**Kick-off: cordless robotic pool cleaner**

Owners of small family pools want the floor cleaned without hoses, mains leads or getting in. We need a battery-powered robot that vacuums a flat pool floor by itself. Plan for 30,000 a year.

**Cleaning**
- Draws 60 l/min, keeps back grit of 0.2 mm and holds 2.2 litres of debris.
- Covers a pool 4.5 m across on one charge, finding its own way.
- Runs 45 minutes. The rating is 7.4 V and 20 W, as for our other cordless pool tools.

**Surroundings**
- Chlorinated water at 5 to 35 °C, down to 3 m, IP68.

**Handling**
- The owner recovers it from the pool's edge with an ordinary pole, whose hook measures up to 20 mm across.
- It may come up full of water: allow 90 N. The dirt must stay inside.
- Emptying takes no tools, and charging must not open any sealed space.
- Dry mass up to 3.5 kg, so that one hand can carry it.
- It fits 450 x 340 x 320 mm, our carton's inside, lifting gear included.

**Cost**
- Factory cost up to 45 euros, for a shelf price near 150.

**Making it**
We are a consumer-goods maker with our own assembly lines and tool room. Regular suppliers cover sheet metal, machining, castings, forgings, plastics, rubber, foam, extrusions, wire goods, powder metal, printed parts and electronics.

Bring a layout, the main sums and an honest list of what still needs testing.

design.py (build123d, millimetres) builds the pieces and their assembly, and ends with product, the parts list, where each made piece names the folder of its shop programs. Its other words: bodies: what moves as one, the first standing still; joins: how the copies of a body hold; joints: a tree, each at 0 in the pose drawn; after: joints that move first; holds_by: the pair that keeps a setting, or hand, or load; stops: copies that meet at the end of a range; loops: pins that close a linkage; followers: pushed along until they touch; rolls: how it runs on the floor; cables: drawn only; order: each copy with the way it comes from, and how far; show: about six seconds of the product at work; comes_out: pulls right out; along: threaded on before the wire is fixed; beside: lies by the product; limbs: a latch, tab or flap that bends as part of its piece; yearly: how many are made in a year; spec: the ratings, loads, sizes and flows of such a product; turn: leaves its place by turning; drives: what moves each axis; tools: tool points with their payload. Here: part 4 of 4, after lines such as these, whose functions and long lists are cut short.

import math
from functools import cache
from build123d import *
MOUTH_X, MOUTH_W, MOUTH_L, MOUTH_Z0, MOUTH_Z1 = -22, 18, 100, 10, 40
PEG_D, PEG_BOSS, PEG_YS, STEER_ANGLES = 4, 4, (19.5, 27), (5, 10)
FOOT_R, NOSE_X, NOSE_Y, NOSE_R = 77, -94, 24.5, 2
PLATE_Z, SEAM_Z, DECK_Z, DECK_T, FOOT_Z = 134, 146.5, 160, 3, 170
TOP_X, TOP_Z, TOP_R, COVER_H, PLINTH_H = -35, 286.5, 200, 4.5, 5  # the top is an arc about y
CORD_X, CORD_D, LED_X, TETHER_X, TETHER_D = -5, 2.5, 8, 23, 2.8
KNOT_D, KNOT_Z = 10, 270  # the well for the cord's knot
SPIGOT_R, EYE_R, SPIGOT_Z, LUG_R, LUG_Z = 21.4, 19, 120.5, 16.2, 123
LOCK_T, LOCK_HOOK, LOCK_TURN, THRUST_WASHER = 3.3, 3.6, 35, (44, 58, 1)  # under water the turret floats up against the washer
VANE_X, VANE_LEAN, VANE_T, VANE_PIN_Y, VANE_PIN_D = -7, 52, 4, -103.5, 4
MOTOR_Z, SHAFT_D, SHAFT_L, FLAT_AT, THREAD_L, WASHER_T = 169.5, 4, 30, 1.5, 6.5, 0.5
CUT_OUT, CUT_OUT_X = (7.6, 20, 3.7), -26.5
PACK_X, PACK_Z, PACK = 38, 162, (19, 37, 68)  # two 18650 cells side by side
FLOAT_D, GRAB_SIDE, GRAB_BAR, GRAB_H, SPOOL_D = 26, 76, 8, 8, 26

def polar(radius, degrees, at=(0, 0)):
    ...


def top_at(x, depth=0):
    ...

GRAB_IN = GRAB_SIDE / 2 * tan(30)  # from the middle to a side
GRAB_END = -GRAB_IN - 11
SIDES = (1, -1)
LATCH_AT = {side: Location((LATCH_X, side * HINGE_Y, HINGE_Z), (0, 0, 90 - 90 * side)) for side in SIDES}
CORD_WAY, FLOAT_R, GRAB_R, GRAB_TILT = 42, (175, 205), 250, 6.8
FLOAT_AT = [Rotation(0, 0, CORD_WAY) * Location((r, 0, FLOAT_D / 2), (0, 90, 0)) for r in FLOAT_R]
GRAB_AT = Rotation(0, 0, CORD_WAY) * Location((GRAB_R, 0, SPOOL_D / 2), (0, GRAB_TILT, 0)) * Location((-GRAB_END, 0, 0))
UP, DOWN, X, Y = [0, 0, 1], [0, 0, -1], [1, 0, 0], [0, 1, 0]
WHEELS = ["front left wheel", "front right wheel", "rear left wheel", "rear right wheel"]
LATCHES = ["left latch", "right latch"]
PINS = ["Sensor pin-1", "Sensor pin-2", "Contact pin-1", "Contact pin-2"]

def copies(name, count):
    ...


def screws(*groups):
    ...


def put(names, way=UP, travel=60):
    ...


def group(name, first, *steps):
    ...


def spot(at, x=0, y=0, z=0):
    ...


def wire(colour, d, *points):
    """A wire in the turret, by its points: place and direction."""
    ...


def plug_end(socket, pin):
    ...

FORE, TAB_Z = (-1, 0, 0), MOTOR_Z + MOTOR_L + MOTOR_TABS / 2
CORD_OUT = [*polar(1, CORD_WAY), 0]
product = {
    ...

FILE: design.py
    # Rails: VBAT, 7.4 V from the pack through J1 and the 8 A fuse, 2.7 A rated, 2.5 A at 60 l/min and 6.5 A stalled;
    # +5V, 20 mA, from the regulator behind the reed contact and its 22 ohm inrush resistor;
    # CHARGE, 9 V 0.5 A from the robot's own adaptor, which is not drawn, by the charging pins, J5, J6 and the diode that keeps the pins dead.
    # Motor: low-side MOSFET with freewheel diode and current shunt, on J2; the cut-out in its lead opens if it stalls, whatever the MOSFET does.
    # Current: an amplifier on +5V reads the 15 milliohm shunt by two thin tracks from its pads, and gives the controller 0.3 V for each ampere.
    # Charger: 0.42 A to 8.4 V, only while the pack's thermistor (J1.2) is between 0 and 45 C; the controller reads the thermistor too.
    # Water sensor: its pins stand on J3 and J4, to the controller. No wire goes to the housing. The controller's program is no part of this design.
    # Stop: the switch's magnet leaves the reed contact, +5V falls and the gate is pulled down; dry sensor pins stop the motor too.
    "cables": [
        *[wire(colour, d, ((PACK_X - PACK[0] / 2, 9, z), FORE), ((0, 20.8, z), FORE), ((-24, y, z - 3), FORE), plug_end("J1", pin))
          for pin, colour, d, y, z in ((1, "red", 1.8, 11, 213), (2, "yellow", 1.2, 13, 210), (3, "black", 1.8, 15, 207))],
        wire("red", 1.8, ((-1.8, -12, TAB_Z), FORE), ((-22, -14, TAB_Z - 9), DOWN), plug_end("J2", 1)),
        wire("black", 1.8, ((-1.8, 12, TAB_Z), FORE), ((-20, 12, TAB_Z - 9), DOWN), ((-22, 17, MOTOR_Z + 14), DOWN),
             ((CUT_OUT_X + 1.8, CUT_OUT[1] / 2, MOTOR_Z + 2), (0, -1, 0))),
        wire("black", 1.8, ((CUT_OUT_X - 1.8, CUT_OUT[1] / 2, MOTOR_Z + 2), Y), ((-29, 17, MOTOR_Z + 12), UP), plug_end("J2", 2)),
        # the retrieval cord is 3 m long and knotted under the cover and in the grab frame; it is drawn short and without its knots
        {"d": CORD_D, "finish": "#f07c14 polyester cord", "through": [
            ["turret", [CORD_X, 0, KNOT_Z + 4], UP], ["turret", [CORD_X, 0, TOP_Z], UP], ["base", [*polar(14, CORD_WAY, (CORD_X, 0)), TOP_Z + 10], CORD_OUT],
            ["base", [*polar(155, CORD_WAY), 230], DOWN], ["base", [*polar(158, CORD_WAY), 40], DOWN],
            *[["base", spot(at, z=end * FLOAT_D / 2), CORD_OUT] for at in FLOAT_AT for end in (-1, 1)],
            *[["base", spot(GRAB_AT, x), CORD_OUT] for x in (GRAB_END, GRAB_BAR - GRAB_IN)]]},
    ],
    "order": [
        {"put": ["Tub-1"]},
        put("Ballast-1", DOWN, 45), put("Ballast-2", DOWN, 45), put("Ballast lid-1", DOWN, 20), put("Drain mesh-1"),
        put("Inlet flap-1"), put("Flap bar-1"), put(screws("flap")),
        put("Inlet flap-2", DOWN, 20), put("Flap bar-2", DOWN, 20), put(screws("drain"), DOWN, 30),
        *[step for k, name in enumerate(WHEELS)
          for step in (group(name, f"Support wheel-{k + 1}", put(f"Tyre-{k + 1}", Y, 20), put(f"Wheel axle-{k + 1}", Y, 30)), put("@" + name, DOWN))],
        put(copies("Axle keeper", 4), DOWN, 30), put("Axle pivot-1", DOWN, 20),
        group("steering", "Steering wheel-1", put("Tyre-5", Y, 25), put("Steering rod-1", Y)), put("@steering", DOWN),
        put("Rod keeper-1", DOWN, 30), put(screws("keepers"), DOWN, 30), put("Axle locking pin-1", DOWN, 30),
        group("brush", "Brush holder-1", put("Brush strip-1", DOWN, 20)), put("@brush", DOWN, 30),
        # the roller is not slid onto its tube but moulded over it
        group("roller", "Roller tube-1", put("Roller-1", Y, 115), put("Roller cap-1", Y, 30), put("Roller cap-2", (0, -1, 0), 30),
              put("Left roller arm-1", Y, 40), put("Right roller arm-1", (0, -1, 0), 40)),
        put("@roller", DOWN), put("Pivot pin-1", Y, 45), put("Pivot pin-2", (0, -1, 0), 45),
        # the frame is not put onto the mesh but moulded round its edge
        group("filter", "Filter mesh-1", put("Filter frame-1", UP, 20)), put("@filter", UP, 30),
        group("board", "Control board-1", put(copies("Spring contact", 4), UP, 15), put(["Battery connector-1", "Motor connector-1"], DOWN, 20)),
        group("housing", "Turret housing-1", put(copies("Pin O-ring", 4), UP, 35), put(PINS, UP, 45), put("LED window-1", UP, 45)),
        group("drive", "Motor mount-1", put("Shaft seal-1", UP, 40), put(["Pump motor-1", "Motor shaft-1"], UP, 70), put(copies("Motor screw", 2), DOWN, 35),
              put("Mount O-ring-1", DOWN, 30), put("Thermal cut-out-1", UP, 65)),
        group("switch", "Switch-1", put(["Switch magnet-1", "Switch O-ring-1"], DOWN, 30)),
        # the two plugs go in at the carrier's open front before the housing is lowered; the cord is knotted before the cover goes on
        group("turret", "Inner base-1", put("@drive"), put(screws("mount"), UP, 70), put("Battery pack-1", UP, 75), put("Battery pad-1", UP, 10),
              put("Board carrier-1", UP, 70), put(screws("carrier"), UP, 80), put("@board", UP, 25), put(screws("board"), UP, 20),
              put("Housing O-ring-1", UP, 95), put("@housing", UP, 95), put(screws("housing"), DOWN, 30),
              put("Impeller-1", DOWN, 30), put("Washer-1", DOWN, 15), put("Impeller nut-1", DOWN, 15),
              put("Bottom plate-1", DOWN, 30), put(screws("plate"), DOWN, 35), put("@switch", UP, 35), put("Charging plug-1", UP, 35), put("Top cover-1", UP, 25),
              put(screws("cover"), UP, 25), put("Vane-1", (0, -1, 0), 40), put("Vane pin-1", (-1, 0, 0), 20)),
        group("lid", "Top shell-1", put(copies("Vane stop", 2), UP, 30), put(screws("stops"), DOWN), put("Glide ring-1", UP, 20), put("@turret"),
              put("Thrust washer-1", DOWN, 70),
              {**put("Locking plate-1", DOWN, 70), "turn": {"at": [0, 0, SPIGOT_Z], "axis": UP, "angle": -LOCK_TURN}}, put(screws("lock"), DOWN, 70)),
        put("@lid", UP, 30),
        # each latch is threaded on its pin, clicked into the shell from above while open, and swung shut
        *[step for k, (name, side) in enumerate(zip(LATCHES, SIDES))
          for step in (group(name, f"Latch-{k + 1}", put(f"Hinge pin-{k + 1}", X, 85)),
                       {**put("@" + name, UP, 70), "turn": {"at": spot(LATCH_AT[side]), "axis": [side, 0, 0], "angle": 90}})],
        put([*copies("Float", 2), "Grab frame-1"], UP, 30),
    ],
    "show": [
        {"light": True, "seconds": 0.3},
        {"move": {"roll": 180, "steering axle": STEER_ANGLES[0], "impeller": 2160, "flap": 45}, "seconds": 1.8},
        {"move": {"vane": VANE_LEAN, "impeller": 2880}, "seconds": 0.6},
        {"move": {"turret": 180, "impeller": 4680}, "seconds": 1.5},
        {"move": {"vane": 0, "impeller": 5400}, "seconds": 0.6},
        {"move": {"roll": 0, "steering axle": 0, "impeller": 7560}, "seconds": 1.8},
    ],
    "spec": {
        "grams": 3100,
        "size": [None, None, 290], "volts": 7.4, "watts": 20, "run_hours": 0.75, "ip": 68, "depth_m": 3, "celsius": [5, 35], "rpm": 2000,
        "flows": [{"of": "water", "bar": 0.03, "in": [MOUTH_X, 0, MOUTH_Z0 + 3], "out": [NOSE_X + 3, 2, SEAM_Z],
                   "open": {"flap": 50}, "shut": {"flap": 0}, "bore": 12}],
        "loads": [{"on": "Top cover-1", "newtons": 90, "way": UP, "at": [CORD_X, 0, top_at(CORD_X)]}],  # lifted out by its cord, with 6 litres of water in it
    },
}
